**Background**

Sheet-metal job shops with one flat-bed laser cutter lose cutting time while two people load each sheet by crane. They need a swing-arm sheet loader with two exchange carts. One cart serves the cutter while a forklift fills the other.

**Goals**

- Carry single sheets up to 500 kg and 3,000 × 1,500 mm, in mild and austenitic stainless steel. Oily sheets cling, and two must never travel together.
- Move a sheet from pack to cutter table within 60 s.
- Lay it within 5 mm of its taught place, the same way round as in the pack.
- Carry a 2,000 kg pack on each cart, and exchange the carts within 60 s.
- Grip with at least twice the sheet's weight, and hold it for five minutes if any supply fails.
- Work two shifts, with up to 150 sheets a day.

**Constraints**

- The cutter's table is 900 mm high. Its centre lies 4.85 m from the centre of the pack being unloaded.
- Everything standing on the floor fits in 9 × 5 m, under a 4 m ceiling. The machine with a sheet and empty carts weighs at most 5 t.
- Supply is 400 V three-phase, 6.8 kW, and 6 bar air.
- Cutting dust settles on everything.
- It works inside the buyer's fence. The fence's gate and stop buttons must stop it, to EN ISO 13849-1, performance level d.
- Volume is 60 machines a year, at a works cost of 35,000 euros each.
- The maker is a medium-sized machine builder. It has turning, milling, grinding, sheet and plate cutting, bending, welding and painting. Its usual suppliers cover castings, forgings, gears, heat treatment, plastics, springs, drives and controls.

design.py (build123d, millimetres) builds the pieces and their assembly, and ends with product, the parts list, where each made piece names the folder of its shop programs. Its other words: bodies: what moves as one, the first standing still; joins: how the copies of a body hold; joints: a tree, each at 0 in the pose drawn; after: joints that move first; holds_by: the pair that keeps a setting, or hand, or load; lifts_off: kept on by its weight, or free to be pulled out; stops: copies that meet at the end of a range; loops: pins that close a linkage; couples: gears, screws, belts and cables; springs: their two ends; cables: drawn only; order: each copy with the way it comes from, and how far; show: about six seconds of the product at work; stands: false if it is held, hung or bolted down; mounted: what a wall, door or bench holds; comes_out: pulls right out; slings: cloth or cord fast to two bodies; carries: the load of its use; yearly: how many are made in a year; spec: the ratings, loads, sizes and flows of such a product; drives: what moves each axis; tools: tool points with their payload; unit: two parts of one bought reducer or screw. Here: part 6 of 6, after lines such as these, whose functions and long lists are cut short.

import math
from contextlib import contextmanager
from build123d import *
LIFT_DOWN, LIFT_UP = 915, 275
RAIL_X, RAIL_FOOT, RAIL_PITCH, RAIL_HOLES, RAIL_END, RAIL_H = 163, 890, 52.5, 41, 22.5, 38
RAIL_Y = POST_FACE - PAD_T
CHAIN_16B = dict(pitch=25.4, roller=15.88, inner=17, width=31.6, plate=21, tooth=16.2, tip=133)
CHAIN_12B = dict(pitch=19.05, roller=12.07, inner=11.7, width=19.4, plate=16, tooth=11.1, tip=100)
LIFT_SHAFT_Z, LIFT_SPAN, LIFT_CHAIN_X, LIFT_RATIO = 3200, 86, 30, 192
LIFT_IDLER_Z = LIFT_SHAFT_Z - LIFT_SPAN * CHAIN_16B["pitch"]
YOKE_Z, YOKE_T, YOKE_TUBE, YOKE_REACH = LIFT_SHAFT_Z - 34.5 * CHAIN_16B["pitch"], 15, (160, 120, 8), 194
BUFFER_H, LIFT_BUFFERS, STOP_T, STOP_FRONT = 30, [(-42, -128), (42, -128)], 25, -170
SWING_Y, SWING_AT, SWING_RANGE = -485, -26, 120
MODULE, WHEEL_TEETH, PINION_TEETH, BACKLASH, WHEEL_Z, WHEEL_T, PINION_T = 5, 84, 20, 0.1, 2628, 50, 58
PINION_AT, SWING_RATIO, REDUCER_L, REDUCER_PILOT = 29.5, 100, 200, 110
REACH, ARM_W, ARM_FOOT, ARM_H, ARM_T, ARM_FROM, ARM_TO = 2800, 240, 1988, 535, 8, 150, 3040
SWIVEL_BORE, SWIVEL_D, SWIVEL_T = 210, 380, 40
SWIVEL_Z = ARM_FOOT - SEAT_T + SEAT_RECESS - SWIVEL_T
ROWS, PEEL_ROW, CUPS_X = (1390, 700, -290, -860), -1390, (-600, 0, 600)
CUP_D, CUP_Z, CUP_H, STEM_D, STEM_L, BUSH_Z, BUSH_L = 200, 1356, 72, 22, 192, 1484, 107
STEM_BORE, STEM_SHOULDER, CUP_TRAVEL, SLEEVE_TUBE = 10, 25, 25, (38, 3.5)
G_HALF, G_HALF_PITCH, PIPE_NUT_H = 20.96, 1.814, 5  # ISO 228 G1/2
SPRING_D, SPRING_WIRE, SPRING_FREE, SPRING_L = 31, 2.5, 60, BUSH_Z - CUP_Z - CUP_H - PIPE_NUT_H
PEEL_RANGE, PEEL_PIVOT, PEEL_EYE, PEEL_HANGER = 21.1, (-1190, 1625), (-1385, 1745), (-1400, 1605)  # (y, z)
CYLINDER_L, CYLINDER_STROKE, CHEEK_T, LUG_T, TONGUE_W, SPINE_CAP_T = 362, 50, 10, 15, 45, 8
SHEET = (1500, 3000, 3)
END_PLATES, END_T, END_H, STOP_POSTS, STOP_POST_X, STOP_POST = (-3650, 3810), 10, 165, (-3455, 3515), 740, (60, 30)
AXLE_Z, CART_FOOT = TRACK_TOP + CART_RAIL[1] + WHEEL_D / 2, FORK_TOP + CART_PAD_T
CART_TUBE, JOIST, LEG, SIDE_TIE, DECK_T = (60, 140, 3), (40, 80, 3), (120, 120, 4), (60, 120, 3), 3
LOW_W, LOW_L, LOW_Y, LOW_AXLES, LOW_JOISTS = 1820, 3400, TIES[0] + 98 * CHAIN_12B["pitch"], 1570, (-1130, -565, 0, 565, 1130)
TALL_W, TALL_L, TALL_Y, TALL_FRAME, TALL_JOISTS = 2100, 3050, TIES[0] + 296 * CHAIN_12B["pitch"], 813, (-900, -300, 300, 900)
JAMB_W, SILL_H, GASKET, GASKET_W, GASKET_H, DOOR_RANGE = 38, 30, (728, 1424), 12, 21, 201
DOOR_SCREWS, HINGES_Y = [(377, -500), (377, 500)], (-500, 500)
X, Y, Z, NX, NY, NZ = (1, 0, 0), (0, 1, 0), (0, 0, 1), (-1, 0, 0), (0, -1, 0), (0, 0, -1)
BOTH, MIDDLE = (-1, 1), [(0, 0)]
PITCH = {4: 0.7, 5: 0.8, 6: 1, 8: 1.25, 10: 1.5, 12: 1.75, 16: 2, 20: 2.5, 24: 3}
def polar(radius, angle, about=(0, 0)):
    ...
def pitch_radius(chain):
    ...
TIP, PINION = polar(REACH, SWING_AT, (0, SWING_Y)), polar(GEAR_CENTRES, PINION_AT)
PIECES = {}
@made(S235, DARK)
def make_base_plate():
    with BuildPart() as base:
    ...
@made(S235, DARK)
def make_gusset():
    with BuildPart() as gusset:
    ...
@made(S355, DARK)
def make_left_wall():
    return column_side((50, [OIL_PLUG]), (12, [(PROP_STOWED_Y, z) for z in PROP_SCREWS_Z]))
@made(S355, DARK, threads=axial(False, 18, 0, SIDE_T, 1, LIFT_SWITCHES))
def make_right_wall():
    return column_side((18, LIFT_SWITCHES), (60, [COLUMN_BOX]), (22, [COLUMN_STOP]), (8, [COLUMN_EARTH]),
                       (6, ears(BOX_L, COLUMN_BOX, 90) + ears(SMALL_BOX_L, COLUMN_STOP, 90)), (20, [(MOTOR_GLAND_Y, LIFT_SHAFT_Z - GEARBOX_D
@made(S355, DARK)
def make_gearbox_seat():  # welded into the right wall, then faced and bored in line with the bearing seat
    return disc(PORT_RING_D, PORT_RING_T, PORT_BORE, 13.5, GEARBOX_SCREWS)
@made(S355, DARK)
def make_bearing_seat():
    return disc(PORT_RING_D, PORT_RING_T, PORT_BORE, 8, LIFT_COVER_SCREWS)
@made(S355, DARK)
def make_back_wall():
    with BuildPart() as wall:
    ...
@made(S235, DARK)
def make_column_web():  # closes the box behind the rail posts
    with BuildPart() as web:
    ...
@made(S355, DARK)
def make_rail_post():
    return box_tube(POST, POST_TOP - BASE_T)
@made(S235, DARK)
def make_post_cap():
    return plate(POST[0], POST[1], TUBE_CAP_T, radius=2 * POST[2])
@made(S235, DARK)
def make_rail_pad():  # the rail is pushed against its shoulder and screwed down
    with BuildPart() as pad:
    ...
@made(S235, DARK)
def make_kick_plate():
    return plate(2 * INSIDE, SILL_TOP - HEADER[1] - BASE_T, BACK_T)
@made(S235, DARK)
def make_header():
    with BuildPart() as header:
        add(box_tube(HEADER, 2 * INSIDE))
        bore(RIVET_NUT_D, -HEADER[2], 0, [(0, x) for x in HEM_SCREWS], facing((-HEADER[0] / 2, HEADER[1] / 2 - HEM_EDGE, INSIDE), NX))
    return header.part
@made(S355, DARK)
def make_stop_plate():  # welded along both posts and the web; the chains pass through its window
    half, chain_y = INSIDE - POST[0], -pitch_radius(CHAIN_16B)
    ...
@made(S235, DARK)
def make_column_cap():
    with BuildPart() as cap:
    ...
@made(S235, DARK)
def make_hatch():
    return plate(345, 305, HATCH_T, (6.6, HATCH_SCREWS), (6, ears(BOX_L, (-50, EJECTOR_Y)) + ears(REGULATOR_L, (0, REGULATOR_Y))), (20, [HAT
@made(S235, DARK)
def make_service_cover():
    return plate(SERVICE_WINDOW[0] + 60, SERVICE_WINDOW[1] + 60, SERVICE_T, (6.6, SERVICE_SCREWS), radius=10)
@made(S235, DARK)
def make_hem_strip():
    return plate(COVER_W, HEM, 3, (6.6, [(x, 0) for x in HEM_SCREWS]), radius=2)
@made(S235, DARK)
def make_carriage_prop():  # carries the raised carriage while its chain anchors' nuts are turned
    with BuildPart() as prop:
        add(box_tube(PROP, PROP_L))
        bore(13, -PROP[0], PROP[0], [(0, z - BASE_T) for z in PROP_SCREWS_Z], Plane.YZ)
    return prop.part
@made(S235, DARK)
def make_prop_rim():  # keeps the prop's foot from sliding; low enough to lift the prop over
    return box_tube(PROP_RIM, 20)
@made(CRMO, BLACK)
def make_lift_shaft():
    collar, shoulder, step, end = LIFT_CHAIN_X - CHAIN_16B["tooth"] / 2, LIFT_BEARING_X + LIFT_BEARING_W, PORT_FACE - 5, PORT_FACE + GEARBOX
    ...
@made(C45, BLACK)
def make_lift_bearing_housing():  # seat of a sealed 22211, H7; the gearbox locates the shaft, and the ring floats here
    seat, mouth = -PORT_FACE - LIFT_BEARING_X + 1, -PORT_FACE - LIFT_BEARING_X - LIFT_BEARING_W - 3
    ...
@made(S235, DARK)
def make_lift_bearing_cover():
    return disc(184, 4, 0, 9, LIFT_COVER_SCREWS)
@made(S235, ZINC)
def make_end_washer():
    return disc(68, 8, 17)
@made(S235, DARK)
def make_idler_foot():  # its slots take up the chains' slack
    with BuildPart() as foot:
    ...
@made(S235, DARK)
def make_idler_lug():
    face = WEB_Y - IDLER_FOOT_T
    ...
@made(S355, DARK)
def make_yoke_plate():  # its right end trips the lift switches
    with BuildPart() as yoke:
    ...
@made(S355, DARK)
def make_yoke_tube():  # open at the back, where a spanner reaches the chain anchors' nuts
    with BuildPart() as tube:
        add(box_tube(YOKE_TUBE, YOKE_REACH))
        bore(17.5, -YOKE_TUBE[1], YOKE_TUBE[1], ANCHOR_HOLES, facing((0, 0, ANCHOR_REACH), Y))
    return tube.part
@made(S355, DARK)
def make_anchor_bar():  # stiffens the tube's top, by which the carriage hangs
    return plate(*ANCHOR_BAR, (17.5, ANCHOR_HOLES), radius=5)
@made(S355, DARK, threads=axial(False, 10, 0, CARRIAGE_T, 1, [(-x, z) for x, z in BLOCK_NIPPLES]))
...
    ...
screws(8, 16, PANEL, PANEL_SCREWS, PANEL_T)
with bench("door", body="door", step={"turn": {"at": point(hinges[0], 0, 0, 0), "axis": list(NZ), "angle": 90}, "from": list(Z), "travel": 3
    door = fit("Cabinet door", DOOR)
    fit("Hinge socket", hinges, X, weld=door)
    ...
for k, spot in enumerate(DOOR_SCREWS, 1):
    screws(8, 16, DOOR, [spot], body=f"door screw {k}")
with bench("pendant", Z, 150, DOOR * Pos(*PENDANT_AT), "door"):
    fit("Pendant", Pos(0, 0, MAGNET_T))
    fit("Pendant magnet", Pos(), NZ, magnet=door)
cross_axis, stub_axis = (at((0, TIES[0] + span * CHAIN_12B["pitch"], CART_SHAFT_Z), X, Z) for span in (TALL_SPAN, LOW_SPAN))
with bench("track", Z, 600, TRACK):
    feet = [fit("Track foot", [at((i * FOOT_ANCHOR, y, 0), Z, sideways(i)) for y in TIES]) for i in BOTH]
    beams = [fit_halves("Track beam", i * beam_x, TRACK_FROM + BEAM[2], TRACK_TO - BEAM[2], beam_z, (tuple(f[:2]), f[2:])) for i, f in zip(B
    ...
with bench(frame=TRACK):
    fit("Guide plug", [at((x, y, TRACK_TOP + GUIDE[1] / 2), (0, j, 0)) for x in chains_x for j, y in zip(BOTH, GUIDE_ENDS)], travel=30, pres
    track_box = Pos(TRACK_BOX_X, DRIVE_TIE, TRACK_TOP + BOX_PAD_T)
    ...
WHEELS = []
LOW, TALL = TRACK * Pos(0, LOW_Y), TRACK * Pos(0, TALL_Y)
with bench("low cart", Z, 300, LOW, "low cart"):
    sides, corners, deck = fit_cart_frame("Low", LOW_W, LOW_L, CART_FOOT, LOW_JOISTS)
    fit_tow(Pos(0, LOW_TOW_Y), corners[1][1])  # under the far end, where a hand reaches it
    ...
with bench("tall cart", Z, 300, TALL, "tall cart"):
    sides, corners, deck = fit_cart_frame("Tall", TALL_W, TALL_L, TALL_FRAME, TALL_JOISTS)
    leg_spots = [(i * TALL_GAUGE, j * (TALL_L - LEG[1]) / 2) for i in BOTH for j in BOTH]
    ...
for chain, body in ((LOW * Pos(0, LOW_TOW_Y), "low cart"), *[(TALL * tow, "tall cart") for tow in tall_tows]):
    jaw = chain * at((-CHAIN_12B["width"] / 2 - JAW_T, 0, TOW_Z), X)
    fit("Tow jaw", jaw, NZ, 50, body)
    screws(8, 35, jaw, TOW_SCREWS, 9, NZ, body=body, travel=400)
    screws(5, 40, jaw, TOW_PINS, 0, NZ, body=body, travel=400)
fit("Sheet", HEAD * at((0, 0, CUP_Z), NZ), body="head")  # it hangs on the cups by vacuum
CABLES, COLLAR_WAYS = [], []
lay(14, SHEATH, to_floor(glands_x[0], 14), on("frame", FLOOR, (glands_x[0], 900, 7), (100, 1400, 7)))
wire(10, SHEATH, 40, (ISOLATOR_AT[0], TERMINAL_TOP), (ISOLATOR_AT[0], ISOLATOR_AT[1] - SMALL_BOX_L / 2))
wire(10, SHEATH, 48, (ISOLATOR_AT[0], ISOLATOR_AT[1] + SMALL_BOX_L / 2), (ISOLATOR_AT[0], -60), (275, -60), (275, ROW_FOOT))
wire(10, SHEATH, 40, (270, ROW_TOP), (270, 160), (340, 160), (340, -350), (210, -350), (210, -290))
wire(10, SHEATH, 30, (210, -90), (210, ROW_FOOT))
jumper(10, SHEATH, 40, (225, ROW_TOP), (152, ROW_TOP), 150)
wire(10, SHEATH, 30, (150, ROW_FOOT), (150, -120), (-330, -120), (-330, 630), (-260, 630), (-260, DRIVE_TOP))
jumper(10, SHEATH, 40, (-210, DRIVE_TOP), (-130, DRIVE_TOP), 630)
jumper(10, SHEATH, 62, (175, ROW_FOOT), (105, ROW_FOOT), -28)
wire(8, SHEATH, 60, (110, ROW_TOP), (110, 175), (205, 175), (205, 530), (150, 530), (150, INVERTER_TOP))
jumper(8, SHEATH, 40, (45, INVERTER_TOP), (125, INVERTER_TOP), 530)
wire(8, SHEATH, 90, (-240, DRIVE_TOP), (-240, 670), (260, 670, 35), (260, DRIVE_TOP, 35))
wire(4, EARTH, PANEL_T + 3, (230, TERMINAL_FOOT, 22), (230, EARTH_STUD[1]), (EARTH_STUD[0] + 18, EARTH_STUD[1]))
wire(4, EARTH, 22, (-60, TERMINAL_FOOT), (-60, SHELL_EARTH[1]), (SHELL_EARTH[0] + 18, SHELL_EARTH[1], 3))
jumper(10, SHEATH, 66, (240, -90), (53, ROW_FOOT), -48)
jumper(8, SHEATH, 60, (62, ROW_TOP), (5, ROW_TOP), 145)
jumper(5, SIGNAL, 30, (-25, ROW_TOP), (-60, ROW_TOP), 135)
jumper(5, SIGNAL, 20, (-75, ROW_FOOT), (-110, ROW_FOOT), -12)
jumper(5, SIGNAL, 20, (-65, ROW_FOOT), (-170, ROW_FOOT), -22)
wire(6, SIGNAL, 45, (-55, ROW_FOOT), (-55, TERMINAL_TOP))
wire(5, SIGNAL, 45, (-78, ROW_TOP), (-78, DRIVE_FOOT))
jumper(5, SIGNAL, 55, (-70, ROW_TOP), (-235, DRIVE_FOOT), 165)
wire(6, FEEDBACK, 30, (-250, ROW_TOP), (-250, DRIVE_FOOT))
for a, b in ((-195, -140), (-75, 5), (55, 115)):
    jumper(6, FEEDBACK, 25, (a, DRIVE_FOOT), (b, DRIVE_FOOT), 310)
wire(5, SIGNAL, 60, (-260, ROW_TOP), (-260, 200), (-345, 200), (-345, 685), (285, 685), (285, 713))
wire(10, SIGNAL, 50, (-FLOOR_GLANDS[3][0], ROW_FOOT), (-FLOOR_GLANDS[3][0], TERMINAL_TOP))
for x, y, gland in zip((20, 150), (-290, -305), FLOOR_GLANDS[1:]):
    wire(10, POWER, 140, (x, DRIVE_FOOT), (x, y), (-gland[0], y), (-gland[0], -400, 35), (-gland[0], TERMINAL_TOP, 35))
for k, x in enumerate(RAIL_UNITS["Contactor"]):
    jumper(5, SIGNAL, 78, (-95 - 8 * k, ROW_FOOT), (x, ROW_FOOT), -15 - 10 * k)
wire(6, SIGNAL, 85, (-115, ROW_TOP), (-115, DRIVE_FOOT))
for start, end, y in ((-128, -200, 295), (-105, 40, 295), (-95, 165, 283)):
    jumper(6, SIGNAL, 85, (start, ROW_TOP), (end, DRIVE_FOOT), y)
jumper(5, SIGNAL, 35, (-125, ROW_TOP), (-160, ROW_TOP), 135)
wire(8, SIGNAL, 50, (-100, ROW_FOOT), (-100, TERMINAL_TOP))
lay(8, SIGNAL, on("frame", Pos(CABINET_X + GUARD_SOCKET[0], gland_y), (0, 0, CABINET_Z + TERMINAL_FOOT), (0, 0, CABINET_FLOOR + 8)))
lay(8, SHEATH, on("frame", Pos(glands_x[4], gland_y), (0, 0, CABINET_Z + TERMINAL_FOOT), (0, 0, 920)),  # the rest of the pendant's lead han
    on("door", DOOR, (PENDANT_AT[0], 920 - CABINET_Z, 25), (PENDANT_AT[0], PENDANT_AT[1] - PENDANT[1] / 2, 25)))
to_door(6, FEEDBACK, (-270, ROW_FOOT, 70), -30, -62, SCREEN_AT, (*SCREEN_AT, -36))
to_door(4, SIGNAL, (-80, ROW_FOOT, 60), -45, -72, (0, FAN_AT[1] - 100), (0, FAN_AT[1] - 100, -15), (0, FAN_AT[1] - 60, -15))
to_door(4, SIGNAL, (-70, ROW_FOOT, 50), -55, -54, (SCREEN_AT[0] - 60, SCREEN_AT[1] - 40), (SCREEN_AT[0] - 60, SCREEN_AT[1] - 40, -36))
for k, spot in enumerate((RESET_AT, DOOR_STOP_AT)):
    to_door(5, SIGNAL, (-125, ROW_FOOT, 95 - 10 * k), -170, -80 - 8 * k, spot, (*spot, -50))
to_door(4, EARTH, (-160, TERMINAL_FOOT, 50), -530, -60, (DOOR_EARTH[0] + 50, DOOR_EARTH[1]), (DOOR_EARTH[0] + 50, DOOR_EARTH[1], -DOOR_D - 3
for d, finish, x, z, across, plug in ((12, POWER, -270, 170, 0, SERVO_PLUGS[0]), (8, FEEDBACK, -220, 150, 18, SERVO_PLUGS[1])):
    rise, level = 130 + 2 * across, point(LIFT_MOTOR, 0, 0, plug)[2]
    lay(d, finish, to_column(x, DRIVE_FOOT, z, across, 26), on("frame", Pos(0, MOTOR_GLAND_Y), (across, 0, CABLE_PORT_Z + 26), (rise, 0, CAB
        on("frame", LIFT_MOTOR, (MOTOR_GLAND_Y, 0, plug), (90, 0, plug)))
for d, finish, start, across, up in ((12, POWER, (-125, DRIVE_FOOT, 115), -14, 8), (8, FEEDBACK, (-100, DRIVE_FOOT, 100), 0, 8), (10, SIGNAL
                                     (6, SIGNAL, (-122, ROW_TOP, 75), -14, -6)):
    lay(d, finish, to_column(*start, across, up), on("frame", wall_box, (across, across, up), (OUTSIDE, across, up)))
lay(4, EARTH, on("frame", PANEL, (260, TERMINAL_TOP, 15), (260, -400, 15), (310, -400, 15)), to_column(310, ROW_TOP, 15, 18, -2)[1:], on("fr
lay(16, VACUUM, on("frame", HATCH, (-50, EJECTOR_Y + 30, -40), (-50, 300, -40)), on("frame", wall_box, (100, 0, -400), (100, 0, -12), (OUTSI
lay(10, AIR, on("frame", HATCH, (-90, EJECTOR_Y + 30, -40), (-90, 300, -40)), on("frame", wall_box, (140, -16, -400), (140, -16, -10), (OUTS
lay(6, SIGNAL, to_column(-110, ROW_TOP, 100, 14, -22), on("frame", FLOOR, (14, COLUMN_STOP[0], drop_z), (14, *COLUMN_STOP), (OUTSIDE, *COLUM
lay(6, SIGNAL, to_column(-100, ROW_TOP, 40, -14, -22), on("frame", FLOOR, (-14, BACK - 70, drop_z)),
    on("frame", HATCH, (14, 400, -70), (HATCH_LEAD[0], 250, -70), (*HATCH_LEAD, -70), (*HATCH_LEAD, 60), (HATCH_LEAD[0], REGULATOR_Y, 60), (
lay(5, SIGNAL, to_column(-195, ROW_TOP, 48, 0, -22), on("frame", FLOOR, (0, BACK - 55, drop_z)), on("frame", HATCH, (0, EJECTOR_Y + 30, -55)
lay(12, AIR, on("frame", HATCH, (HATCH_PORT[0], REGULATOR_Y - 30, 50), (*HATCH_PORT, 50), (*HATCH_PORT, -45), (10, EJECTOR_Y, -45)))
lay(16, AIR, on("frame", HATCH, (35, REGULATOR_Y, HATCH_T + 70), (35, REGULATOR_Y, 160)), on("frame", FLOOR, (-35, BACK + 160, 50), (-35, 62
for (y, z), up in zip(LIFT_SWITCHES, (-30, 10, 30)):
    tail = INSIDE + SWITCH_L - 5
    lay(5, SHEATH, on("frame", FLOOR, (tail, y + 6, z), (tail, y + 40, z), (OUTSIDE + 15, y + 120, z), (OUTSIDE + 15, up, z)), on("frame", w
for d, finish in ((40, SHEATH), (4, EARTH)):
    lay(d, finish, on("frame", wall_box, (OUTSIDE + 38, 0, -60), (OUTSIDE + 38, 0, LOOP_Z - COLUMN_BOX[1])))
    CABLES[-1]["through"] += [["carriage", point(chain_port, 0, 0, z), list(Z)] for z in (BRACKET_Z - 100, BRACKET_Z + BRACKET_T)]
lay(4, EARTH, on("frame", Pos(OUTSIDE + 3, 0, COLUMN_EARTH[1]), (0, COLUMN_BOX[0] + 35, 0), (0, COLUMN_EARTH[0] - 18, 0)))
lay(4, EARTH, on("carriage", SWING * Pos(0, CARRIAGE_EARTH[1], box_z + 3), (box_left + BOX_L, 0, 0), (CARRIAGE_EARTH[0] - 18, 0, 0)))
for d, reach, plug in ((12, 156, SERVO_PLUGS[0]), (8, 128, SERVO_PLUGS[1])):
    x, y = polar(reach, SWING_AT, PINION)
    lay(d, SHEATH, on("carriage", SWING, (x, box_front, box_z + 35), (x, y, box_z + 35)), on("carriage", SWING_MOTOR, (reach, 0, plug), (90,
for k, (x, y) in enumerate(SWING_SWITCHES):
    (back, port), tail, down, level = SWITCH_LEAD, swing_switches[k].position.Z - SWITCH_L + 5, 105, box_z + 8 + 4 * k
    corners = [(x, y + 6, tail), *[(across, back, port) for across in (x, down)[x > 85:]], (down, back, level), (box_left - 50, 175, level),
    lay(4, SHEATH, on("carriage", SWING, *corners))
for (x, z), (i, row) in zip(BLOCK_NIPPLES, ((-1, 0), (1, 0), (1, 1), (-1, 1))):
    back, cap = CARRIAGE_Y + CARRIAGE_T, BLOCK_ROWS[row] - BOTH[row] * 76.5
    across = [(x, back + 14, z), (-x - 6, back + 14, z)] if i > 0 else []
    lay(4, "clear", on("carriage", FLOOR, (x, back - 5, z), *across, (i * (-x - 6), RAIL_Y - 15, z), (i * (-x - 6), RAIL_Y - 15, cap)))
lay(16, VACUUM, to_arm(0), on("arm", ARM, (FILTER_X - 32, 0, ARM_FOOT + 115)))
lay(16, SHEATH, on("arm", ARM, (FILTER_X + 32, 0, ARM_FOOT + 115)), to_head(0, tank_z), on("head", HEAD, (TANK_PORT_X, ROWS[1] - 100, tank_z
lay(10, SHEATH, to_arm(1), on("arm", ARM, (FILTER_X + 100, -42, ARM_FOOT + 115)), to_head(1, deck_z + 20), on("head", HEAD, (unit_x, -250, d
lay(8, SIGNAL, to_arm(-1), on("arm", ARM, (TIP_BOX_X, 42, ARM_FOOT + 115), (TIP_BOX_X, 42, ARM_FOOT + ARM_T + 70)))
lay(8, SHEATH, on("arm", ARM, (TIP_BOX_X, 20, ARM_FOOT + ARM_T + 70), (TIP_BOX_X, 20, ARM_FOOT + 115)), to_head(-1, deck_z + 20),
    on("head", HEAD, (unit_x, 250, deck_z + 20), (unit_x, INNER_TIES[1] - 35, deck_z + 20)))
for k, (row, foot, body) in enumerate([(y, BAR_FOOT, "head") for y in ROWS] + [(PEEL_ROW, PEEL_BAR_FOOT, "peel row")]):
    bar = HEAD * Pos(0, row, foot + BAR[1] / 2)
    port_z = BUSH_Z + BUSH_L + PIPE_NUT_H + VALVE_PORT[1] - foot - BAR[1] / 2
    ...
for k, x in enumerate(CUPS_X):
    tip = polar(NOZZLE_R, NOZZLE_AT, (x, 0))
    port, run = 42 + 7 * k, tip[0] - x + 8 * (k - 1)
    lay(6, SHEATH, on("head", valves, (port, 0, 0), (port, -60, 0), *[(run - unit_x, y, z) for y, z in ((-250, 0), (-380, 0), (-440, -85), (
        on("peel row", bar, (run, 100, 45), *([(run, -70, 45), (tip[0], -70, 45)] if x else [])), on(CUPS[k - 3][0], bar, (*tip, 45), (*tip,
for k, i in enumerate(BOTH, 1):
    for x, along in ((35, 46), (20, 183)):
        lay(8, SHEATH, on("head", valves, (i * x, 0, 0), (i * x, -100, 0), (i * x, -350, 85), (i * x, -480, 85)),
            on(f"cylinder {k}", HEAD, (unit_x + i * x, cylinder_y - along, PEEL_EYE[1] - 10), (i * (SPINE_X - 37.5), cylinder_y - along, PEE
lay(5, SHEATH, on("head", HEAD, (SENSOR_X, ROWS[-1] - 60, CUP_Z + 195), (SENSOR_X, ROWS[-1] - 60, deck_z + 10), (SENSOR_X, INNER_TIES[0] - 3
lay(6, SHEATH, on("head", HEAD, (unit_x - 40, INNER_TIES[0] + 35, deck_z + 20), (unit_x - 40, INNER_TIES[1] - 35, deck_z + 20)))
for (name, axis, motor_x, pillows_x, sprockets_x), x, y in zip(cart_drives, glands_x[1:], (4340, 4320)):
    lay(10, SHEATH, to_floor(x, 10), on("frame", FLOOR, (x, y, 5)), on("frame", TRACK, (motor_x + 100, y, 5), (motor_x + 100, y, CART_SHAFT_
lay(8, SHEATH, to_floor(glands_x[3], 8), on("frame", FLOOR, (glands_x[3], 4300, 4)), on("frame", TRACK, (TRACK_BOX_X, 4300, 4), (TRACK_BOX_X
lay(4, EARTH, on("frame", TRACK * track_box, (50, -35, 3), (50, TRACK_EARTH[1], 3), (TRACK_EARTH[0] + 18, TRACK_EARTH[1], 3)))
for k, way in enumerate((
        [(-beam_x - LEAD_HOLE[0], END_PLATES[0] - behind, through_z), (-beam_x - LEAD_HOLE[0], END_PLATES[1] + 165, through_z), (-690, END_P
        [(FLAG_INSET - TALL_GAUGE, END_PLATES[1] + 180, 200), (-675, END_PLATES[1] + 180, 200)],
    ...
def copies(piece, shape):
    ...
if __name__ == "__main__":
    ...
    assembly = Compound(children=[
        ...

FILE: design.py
        *copies("Stop station", make_stop_station()),  # Stop station
        *copies("Earth stud", make_earth_stud()),  # Earth stud
        *copies("Collar grommet", make_collar_grommet()),  # Collar grommet
        *copies("Cabinet shell", make_cabinet_shell()),  # Cabinet shell
        *copies("Cabinet boss", make_cabinet_boss()),  # Cabinet boss
        *copies("Cabinet roof", make_cabinet_roof()),  # Cabinet roof
        *copies("Cabinet floor", make_cabinet_floor()),  # Cabinet floor
        *copies("Door sill", make_door_sill()),  # Door sill
        *copies("Hinge pin", make_hinge_pin()),  # Hinge pin
        *copies("Beacon", make_beacon()),  # Beacon
        *copies("Guard socket", make_guard_socket()),  # Guard socket
        *copies("Gland nut", make_gland_nut()),  # Gland nut
        *copies("Cap screw M10x20", make_cap_screw(10, 20)),  # Cap screw M10x20
        *copies("Mounting panel", make_mounting_panel()),  # Mounting panel
        *copies("Lift drive", make_lift_drive()),  # Lift drive
        *copies("Swing drive", make_swing_drive()),  # Swing drive
        *copies("Cart inverter", make_cart_inverter()),  # Cart inverter
        *copies("Braking resistor", make_braking_resistor()),  # Braking resistor
        *copies("Mains filter", make_mains_filter()),  # Mains filter
        *copies("Isolator", make_isolator()),  # Isolator
        *copies("Earth nut", make_earth_nut()),  # Earth nut
        *copies("Din rail", make_din_rail()),  # Din rail
        *copies("Controller", make_controller()),  # Controller
        *copies("Safety relay", make_safety_relay()),  # Safety relay
        *copies("Fuse block", make_fuse_block()),  # Fuse block
        *copies("Power supply", make_power_supply()),  # Power supply
        *copies("Branch breaker", make_branch_breaker()),  # Branch breaker
        *copies("Contactor", make_contactor()),  # Contactor
        *copies("Breaker", make_breaker()),  # Breaker
        *copies("Terminals", make_terminals()),  # Terminals
        *copies("Cap screw M8x16", make_cap_screw(8, 16)),  # Cap screw M8x16
        *copies("Cabinet door", make_cabinet_door()),  # Cabinet door
        *copies("Hinge socket", make_hinge_socket()),  # Hinge socket
        *copies("Touch screen", make_touch_screen()),  # Touch screen
        *copies("Cap screw M4x12", make_cap_screw(4, 12)),  # Cap screw M4x12
        *copies("Door nut", make_door_nut()),  # Door nut
        *copies("Cabinet fan", make_cabinet_fan()),  # Cabinet fan
        *copies("Cabinet filter", make_cabinet_filter()),  # Cabinet filter
        *copies("Cap screw M4x40", make_cap_screw(4, 40)),  # Cap screw M4x40
        *copies("Stop button", make_stop_button()),  # Stop button
        *copies("Button nut", make_button_nut()),  # Button nut
        *copies("Reset button", make_reset_button()),  # Reset button
        *copies("Isolator handle", make_isolator_handle()),  # Isolator handle
        *copies("Door gasket", make_door_gasket()),  # Door gasket
        *copies("Pendant", make_pendant()),  # Pendant
        *copies("Pendant magnet", make_pendant_magnet()),  # Pendant magnet
        *copies("Track foot", make_track_foot()),  # Track foot
        *copies("Track beam", make_track_beam()),  # Track beam
        *copies("Track tie", make_track_tie()),  # Track tie
        *copies("Beam cap", make_beam_cap()),  # Beam cap
        *copies("Runner", make_runner()),  # Runner
        *copies("Outer rail", make_outer_rail()),  # Outer rail
        *copies("Inner rail", make_inner_rail()),  # Inner rail
        *copies("End plate", make_end_plate()),  # End plate
        *copies("End cheek", make_end_cheek()),  # End cheek
        *copies("Stop post", make_stop_post()),  # Stop post
        *copies("Stop brace", make_stop_brace()),  # Stop brace
        *copies("Idler post", make_idler_post()),  # Idler post
        *copies("Tension lug", make_tension_lug()),  # Tension lug
        *copies("Rest post", make_rest_post()),  # Rest post
        *copies("Chain guide", make_chain_guide()),  # Chain guide
        *copies("Motor bed", make_motor_bed()),  # Motor bed
        *copies("Bearing riser", make_bearing_riser()),  # Bearing riser
        *copies("Box pad", make_box_pad()),  # Box pad
        *copies("Guide plug", make_guide_plug()),  # Guide plug
        *copies("Track anchor", make_track_anchor()),  # Track anchor
        *copies("Buffer", make_buffer()),  # Buffer
        *copies("Distance switch", make_distance_switch()),  # Distance switch
        *copies("Cart idler", make_cart_idler()),  # Cart idler
        *copies("Cart idler race", make_cart_idler_race()),  # Cart idler race
        *copies("Hex bolt M20x70", make_hex_bolt(20, 70)),  # Hex bolt M20x70
        *copies("Cap screw M10x50", make_cap_screw(10, 50)),  # Cap screw M10x50
        *copies("Chain rest", make_chain_rest()),  # Chain rest
        *copies("Button screw M8x45", make_button_screw(8, 45)),  # Button screw M8x45
        *copies("Cross shaft", make_cross_shaft()),  # Cross shaft
        *copies("Cart key", make_cart_key()),  # Cart key
        *copies("Cart motor", make_cart_motor()),  # Cart motor
        *copies("Cart motor output", make_cart_motor_output()),  # Cart motor output
        *copies("Pillow block", make_pillow_block()),  # Pillow block
        *copies("Pillow ring", make_pillow_ring()),  # Pillow ring
        *copies("Cart sprocket", make_cart_sprocket()),  # Cart sprocket
        *copies("Set screw M6x12", make_set_screw(6, 12)),  # Set screw M6x12
        *copies("Stub shaft", make_stub_shaft()),  # Stub shaft
        *copies("Cap screw M5x40", make_cap_screw(5, 40)),  # Cap screw M5x40
        *copies("Side chain", make_side_chain()),  # Side chain
        *copies("Middle chain", make_middle_chain()),  # Middle chain
        *copies("Low side", make_low_side()),  # Low side
        *copies("Low end", make_low_end()),  # Low end
        *copies("Low joist", make_low_joist()),  # Low joist
        *copies("Low deck", make_low_deck()),  # Low deck
        *copies("Tow arm", make_tow_arm()),  # Tow arm
        *copies("Tow cap", make_tow_cap()),  # Tow cap
        *copies("Tow block", make_tow_block()),  # Tow block
        *copies("Slot doubler", make_slot_doubler()),  # Slot doubler
        *copies("Corner pad", make_corner_pad()),  # Corner pad
        *copies("Bumper plate", make_bumper_plate()),  # Bumper plate
        *copies("Wheel fork", make_wheel_fork()),  # Wheel fork
        *copies("Switch flag", make_switch_flag()),  # Switch flag
        *copies("Cart wheel", make_cart_wheel()),  # Cart wheel
        *copies("Wheel bearing outer", make_wheel_bearing_outer()),  # Wheel bearing outer
        *copies("Wheel bearing inner", make_wheel_bearing_inner()),  # Wheel bearing inner
        *copies("Wheel spacer", make_wheel_spacer()),  # Wheel spacer
        *copies("Wheel axle", make_wheel_axle()),  # Wheel axle
        *copies("Axle washer", make_axle_washer()),  # Axle washer
        *copies("Plain wheel", make_plain_wheel()),  # Plain wheel
        *copies("Locating pin", make_locating_pin()),  # Locating pin
        *copies("Tall side", make_tall_side()),  # Tall side
        *copies("Tall end", make_tall_end()),  # Tall end
        *copies("Tall joist", make_tall_joist()),  # Tall joist
        *copies("Tall deck", make_tall_deck()),  # Tall deck
        *copies("Leg pad", make_leg_pad()),  # Leg pad
        *copies("Cart leg", make_cart_leg()),  # Cart leg
        *copies("Side tie", make_side_tie()),  # Side tie
        *copies("Tow jaw", make_tow_jaw()),  # Tow jaw
        *copies("Sheet", make_sheet()),  # Sheet
    ])


def hinge(name, on, place, axis, span=None, moves=None):
    return {"name": name, "type": "hinge", "on": on, "moves": moves or name, "at": list(place), "axis": list(axis), **({"range": span} if span else {})}


def slide(name, on, moves, place, axis, span):
    return {"name": name, "type": "slide", "on": on, "moves": moves, "at": list(place), "axis": list(axis), "range": span}


def per_mm(radius):
    """Degrees that a wheel of that radius turns for each millimetre."""
    return -math.degrees(1 / radius)


CART_CHAINS = (("Side chain-1", "cross shaft", "tall cart", (5, 6)), ("Side chain-2", "cross shaft", "tall cart", (3, 4)), ("Middle chain-1", "stub shaft", "low cart", (1, 2)))
LOW_RANGE = [y - j * (BUFFER_H + LOW_L / 2) - LOW_Y for j, y in zip(BOTH, STOP_POSTS)]
TALL_RANGE = [y - j * (BUFFER_H + TALL_L / 2) - TALL_Y for j, y in zip(BOTH, END_PLATES)]
UNSCREWED = 360 * 14

product = {
    "name": "Swing-arm vacuum sheet loader with two exchange carts",
    "yearly": 60,
    "pieces": PIECES,

    "bodies": BODIES,
    "joins": JOINS,
    "joints": [
        slide("lift", "frame", "carriage", (0, RAIL_Y - RAIL_H / 2, YOKE_Z), Z, [-LIFT_DOWN, LIFT_UP]),
        hinge("swing", "carriage", point(ARM, 0, 0, arm_mid), Z, [-SWING_RANGE, 0], "arm"),
        hinge("swivel", "arm", point(HEAD, 0, 0, SWIVEL_Z + SWIVEL_T / 2), Z, [0, SWING_RANGE], "head"),
        hinge("tie rod", "carriage", point(TIE_ROD, 0, 0, 0), Z, [-SWING_RANGE, 0]),
        hinge("peel", "head", point(HEAD, 0, *PEEL_PIVOT), NX, [0, PEEL_RANGE]),
        hinge("peel row", "peel", point(HEAD, 0, *PEEL_HANGER), NX, [-PEEL_RANGE, 0]) | {"holds_by": "load", "after": {"piston 1": CYLINDER_STROKE}},
        *[slide(cup, row, cup, point(bush, 0, 0, BUSH_L / 2), Z, [0, CUP_TRAVEL]) for cup, row, nut, bush in CUPS],
        *[hinge(f"cylinder {k}", "head", point(HEAD * c, 0, 0, 0), NX, [0, 11.5]) for k, c in enumerate(cylinders, 1)],
        *[slide(f"piston {k}", f"cylinder {k}", f"piston {k}", point(HEAD * c, 0, 0, 200), Y, [0, CYLINDER_STROKE]) for k, c in enumerate(cylinders, 1)],
        hinge("lift shaft", "frame", (0, 0, LIFT_SHAFT_Z), X),
        hinge("lift rotor", "frame", point(LIFT_MOTOR, 0, 0, 0), Z),
        *[hinge(f"lift idler {k}", "frame", (i * LIFT_CHAIN_X, 0, LIFT_IDLER_Z), X) for k, i in enumerate(BOTH, 1)],
        hinge("pinion", "carriage", point(REDUCER, 0, 0, 0), Z),
        hinge("swing rotor", "carriage", point(SWING_MOTOR, 0, 0, 0), Z),
        slide("low cart", "frame", "low cart", point(LOW, 0, 0, AXLE_Z), Y, LOW_RANGE) | {"lifts_off": True},
        slide("tall cart", "frame", "tall cart", point(TALL, 0, 0, AXLE_Z), Y, TALL_RANGE) | {"lifts_off": True},
        *[hinge(wheel, cart, place, X) for wheel, cart, tyre, place in WHEELS],
        hinge("cross shaft", "frame", point(TRACK * cross_axis, 0, 0, 0), X),
        hinge("stub shaft", "frame", point(TRACK * stub_axis, 0, 0, 0), X),
        *[hinge(f"cart idler {k}", "frame", point(TRACK * seat, 0, 0, 0), X) for k, seat in enumerate(idlers, 1)],
        *[hinge(f"door screw {k}", "frame", point(DOOR, *spot, 0), Y, [0, UNSCREWED]) | {"type": "screw", "pitch": PITCH[8], "comes_out": True} for k, spot in enumerate(DOOR_SCREWS, 1)],
        hinge("door", "frame", point(hinges[0], 0, 0, 0), NZ, [0, DOOR_RANGE]) | {"holds_by": "hand", "after": {f"door screw {k}": UNSCREWED for k in (1, 2)}},
    ],
    "stops": [
        *[{"joint": "lift", "at": end, "between": ["Yoke tube-1", stop]} for end, stop in zip((-LIFT_DOWN, LIFT_UP), lift_buffers[::2])],
        # The swing's range is the controller's: its lug meets a buffer 0.7 degrees beyond each end and steel at 3.7, with reducer and lower shelf still clear
        # 7400 kg m2 at 30 degrees a second stop in 24 degrees at rated torque, within the 26 after a slow-down switch; a buffer takes 100 J, or 9 degrees a second
        *[{"joint": "tall cart", "at": TALL_RANGE[k], "between": [f"Leg pad-{5 + k}", cart_buffers[2 * k]]} for k in (0, 1)],
        *[{"joint": "low cart", "at": LOW_RANGE[k], "between": [f"Corner pad-{1 + k}", cart_buffers[4 + 2 * k]]} for k in (0, 1)],
        *[{"joint": f"piston {k}", "at": end, "between": [f"Peel piston-{k}", f"Peel cylinder-{k}"]} for k in (1, 2) for end in (0, CYLINDER_STROKE)],
        {"joint": "peel row", "at": 0, "between": ["Peel post-1", peel_tie]},
        *[{"joint": cup, "at": end, "between": [stop, f"Stem bush-{k}"]} for k, (cup, row, nut, bush) in enumerate(CUPS, 1) for end, stop in ((0, nut), (CUP_TRAVEL, f"Cup stem-{k}"))],
    ],
    "springs": [{"copy": f"Stem spring-{k}", "from": [row, point(bush, 0, 0, 0)], "to": [cup, point(bush, 0, 0, -SPRING_L)]} for k, (cup, row, nut, bush) in enumerate(CUPS, 1)],
    "loops": [
        {"between": ["tie rod", "head"], "at": point(TIE_ROD, REACH, 0, 0), "axis": list(Z)},
        *[{"between": [f"piston {k}", "peel"], "at": point(HEAD * c, 0, 0, CYLINDER_L), "axis": list(X)} for k, c in enumerate(cylinders, 1)],
    ],
    "couples": [
        *[{"follows": "lift shaft", "drive": "lift", "ratio": per_mm(pitch_radius(CHAIN_16B)), "between": [f"Lift sprocket-{k}", f"Chain anchor-{k + end}"], "belt": chain}
          for k, chain in enumerate(lift_chains, 1) for end in (0, 2)],
        *[{"follows": shaft, "drive": cart, "ratio": per_mm(pitch_radius(CHAIN_12B)), "between": [f"Cart sprocket-{k}", f"Cap screw M5x40-{pin}"], "belt": chain}
          for k, (chain, shaft, cart, pins) in enumerate(CART_CHAINS, 1) for pin in pins],
        {"follows": "lift rotor", "drive": "lift shaft", "ratio": LIFT_RATIO, "between": ["Gearbox input-1", "Gearbox output-1"], "unit": True},
        *[{"follows": f"lift idler {k}", "drive": "lift shaft", "between": [f"Lift idler-{k}", f"Lift sprocket-{k}"], "belt": chain} for k, chain in enumerate(lift_chains, 1)],
        {"follows": "pinion", "drive": "swing", "ratio": -WHEEL_TEETH / PINION_TEETH, "between": ["Swing pinion-1", "Swing wheel-1"]},
        {"follows": "swing rotor", "drive": "pinion", "ratio": SWING_RATIO, "between": ["Reducer input-1", "Reducer output-1"], "unit": True},
        *[{"follows": f"cart idler {k}", "drive": shaft, "between": [f"Cart idler-{k}", f"Cart sprocket-{k}"], "belt": chain}
          for k, (chain, shaft, cart, pins) in enumerate(CART_CHAINS, 1)],
        *[{"follows": wheel, "drive": cart, "between": [tyre, f"{'Inner' if cart == 'low cart' else 'Outer'} rail-{1 + 2 * (place[0] > TIP[0]) + (place[1] > 100)}"], "friction": True}
          for wheel, cart, tyre, place in WHEELS],
    ],
    "slings": [[cover, "frame", "carriage"] for cover in bellows],  # the pleats open and close evenly
    "drives": [
        {"joint": "lift", "by": ["Lift stator-1", "Lift rotor-1"], "rated": 23500, "peak": 35000, "speed": 100, "brake": True},  # the gearbox's 1450 N m on a 61 radius
        {"joint": "swing", "by": ["Swing stator-1", "Swing rotor-1"], "rated": 2400, "peak": 4500, "speed": 30, "brake": True},  # 6.37 N m x 420 x 0.9
        {"joint": "piston 1", "by": ["Peel cylinder-1", "Peel piston-1"], "rated": 1680, "peak": 1960, "speed": 80},  # the second cylinder pulls as much, from the same valve
        {"joint": "tall cart", "by": ["Cart motor-1", "Cart motor output-1"], "rated": 3100, "peak": 4700, "speed": 167, "brake": True},  # 145 N m on a 46 radius
        {"joint": "low cart", "by": ["Cart motor-2", "Cart motor output-2"], "rated": 3100, "peak": 4700, "speed": 167, "brake": True},
    ],
    "tools": [{"on": "Hub plate-1", "at": point(HEAD, 0, 0, CUP_Z), "payload_kg": 500}],
    # Supply: 400 V three-phase, 20 A, on a 5 x 4 mm2 lead, through main switch, C20 breaker and filter
    # Drive rail: 400 V, 16 A, behind two contactors in series that the safety relay holds in: 2.5 mm2 to the servo drives, and a C10 breaker and 1.5 mm2 to the inverters
    # Control rail: 24 V, 10 A, from the power supply (C10 breaker, 1.5 mm2), in eight fused ways of 2 A: PLC, safety relay, screen, fan, each servo brake, valves, sensors
    # Lift motor, 3 kW, 20 A peak: lift drive; power and brake on one 4 x 2.5 + 2 x 1 cable, the encoder on its own, both up the inside of the column
    # Swing motor, 2 kW, 14 A peak: swing drive; the same two cables, by the column's box, the energy tube and the carriage's box
    # Cart motors, 0.75 kW, 2 A: one inverter each, which also lifts the brake; 7 x 1.5 cables along the floor
    # Lift home switch, four cart sensors, five vacuum switches and double-sheet sensor: PLC inputs, by the junction boxes
    # Ejector valve, on its own lead down the column; five zone valves, peel, nozzle and first release valve, by the junction boxes; beacon: PLC outputs
    # Safety relay, inputs: stop buttons on door, column and pendant, and by the guard socket the fence's buttons and its gate or light curtain, two channels each; reset button;
    #   two lift limit switches, two swing limit switches, four swing slow-down switches, pressure switch and the sheet sensor's contact switch
    # Safety relay, outputs: both contactors; safe torque off on all four drives, which drops their brakes; the swing drive's monitored ramp to 5 degrees a second;
    #   the dump valve, so that a stop vents the peel cylinders; the second release valve, only while no stop is pressed and the sheet has landed
    # Earth: from the terminals to a stud each on panel, cabinet, door, column, carriage and track, and in every motor cable; arm and cup frame carry 24 V only
    # Air, 6 bar: regulator, ejector, and by energy tube, pin, arm and swivel to the valve terminal; vacuum the same way to filter, reservoir, manifolds and cups
    # Check valves hold the sheet without air or power; only both release valves, energised together, let it go, by the manifolds' blow-off ports
    "cables": CABLES,
    "order": BENCH[0]["steps"],  # each weldment is machined and painted before anything is screwed to it
    "show": [
        {"move": {"lift": CART_FOOT + CART_TUBE[1] + DECK_T + SHEET[2] - CUP_Z}, "seconds": 1},
        {"move": {"piston 1": CYLINDER_STROKE, "peel row": -PEEL_RANGE}, "seconds": 0.4},
        {"move": {"piston 1": 0, "peel row": 0, "lift": 100}, "seconds": 1},
        {"move": {"swing": -SWING_RANGE, "low cart": 3400, "tall cart": round(TIP[1] - TALL_Y)}, "seconds": 2},
        {"move": {"lift": -450}, "seconds": 0.8},
        {"move": {"lift": 0}, "seconds": 0.6},
        {"move": {"swing": 0}, "seconds": 1.4},
    ],
    "stands": False,
    "mounted": [base, *feet[1], *anchors],  # the track's other four feet are anchored to the same floor
    "carries": [{"on": [f"Vacuum cup-{k + 1}" for k in range(len(PLACES["Vacuum cup"]))], "newtons": 4900}],
    "spec": {
        "grams": 3800000,
        "volts": 400,
        "watts": 6800,
        "flows": [{"of": "air", "bar": 0.6, "bore": 7, "in": point(HEAD, 0, ROWS[0], CUP_Z + 20),  # 0.6 bar of vacuum, through one cup of the fifteen
                   "out": point(HEAD, *polar(VALVE_PORT[0] - 4, VALVE_TURNS[1], (0, ROWS[0])), BUSH_Z + BUSH_L + PIPE_NUT_H + VALVE_PORT[1])}],
    },
}
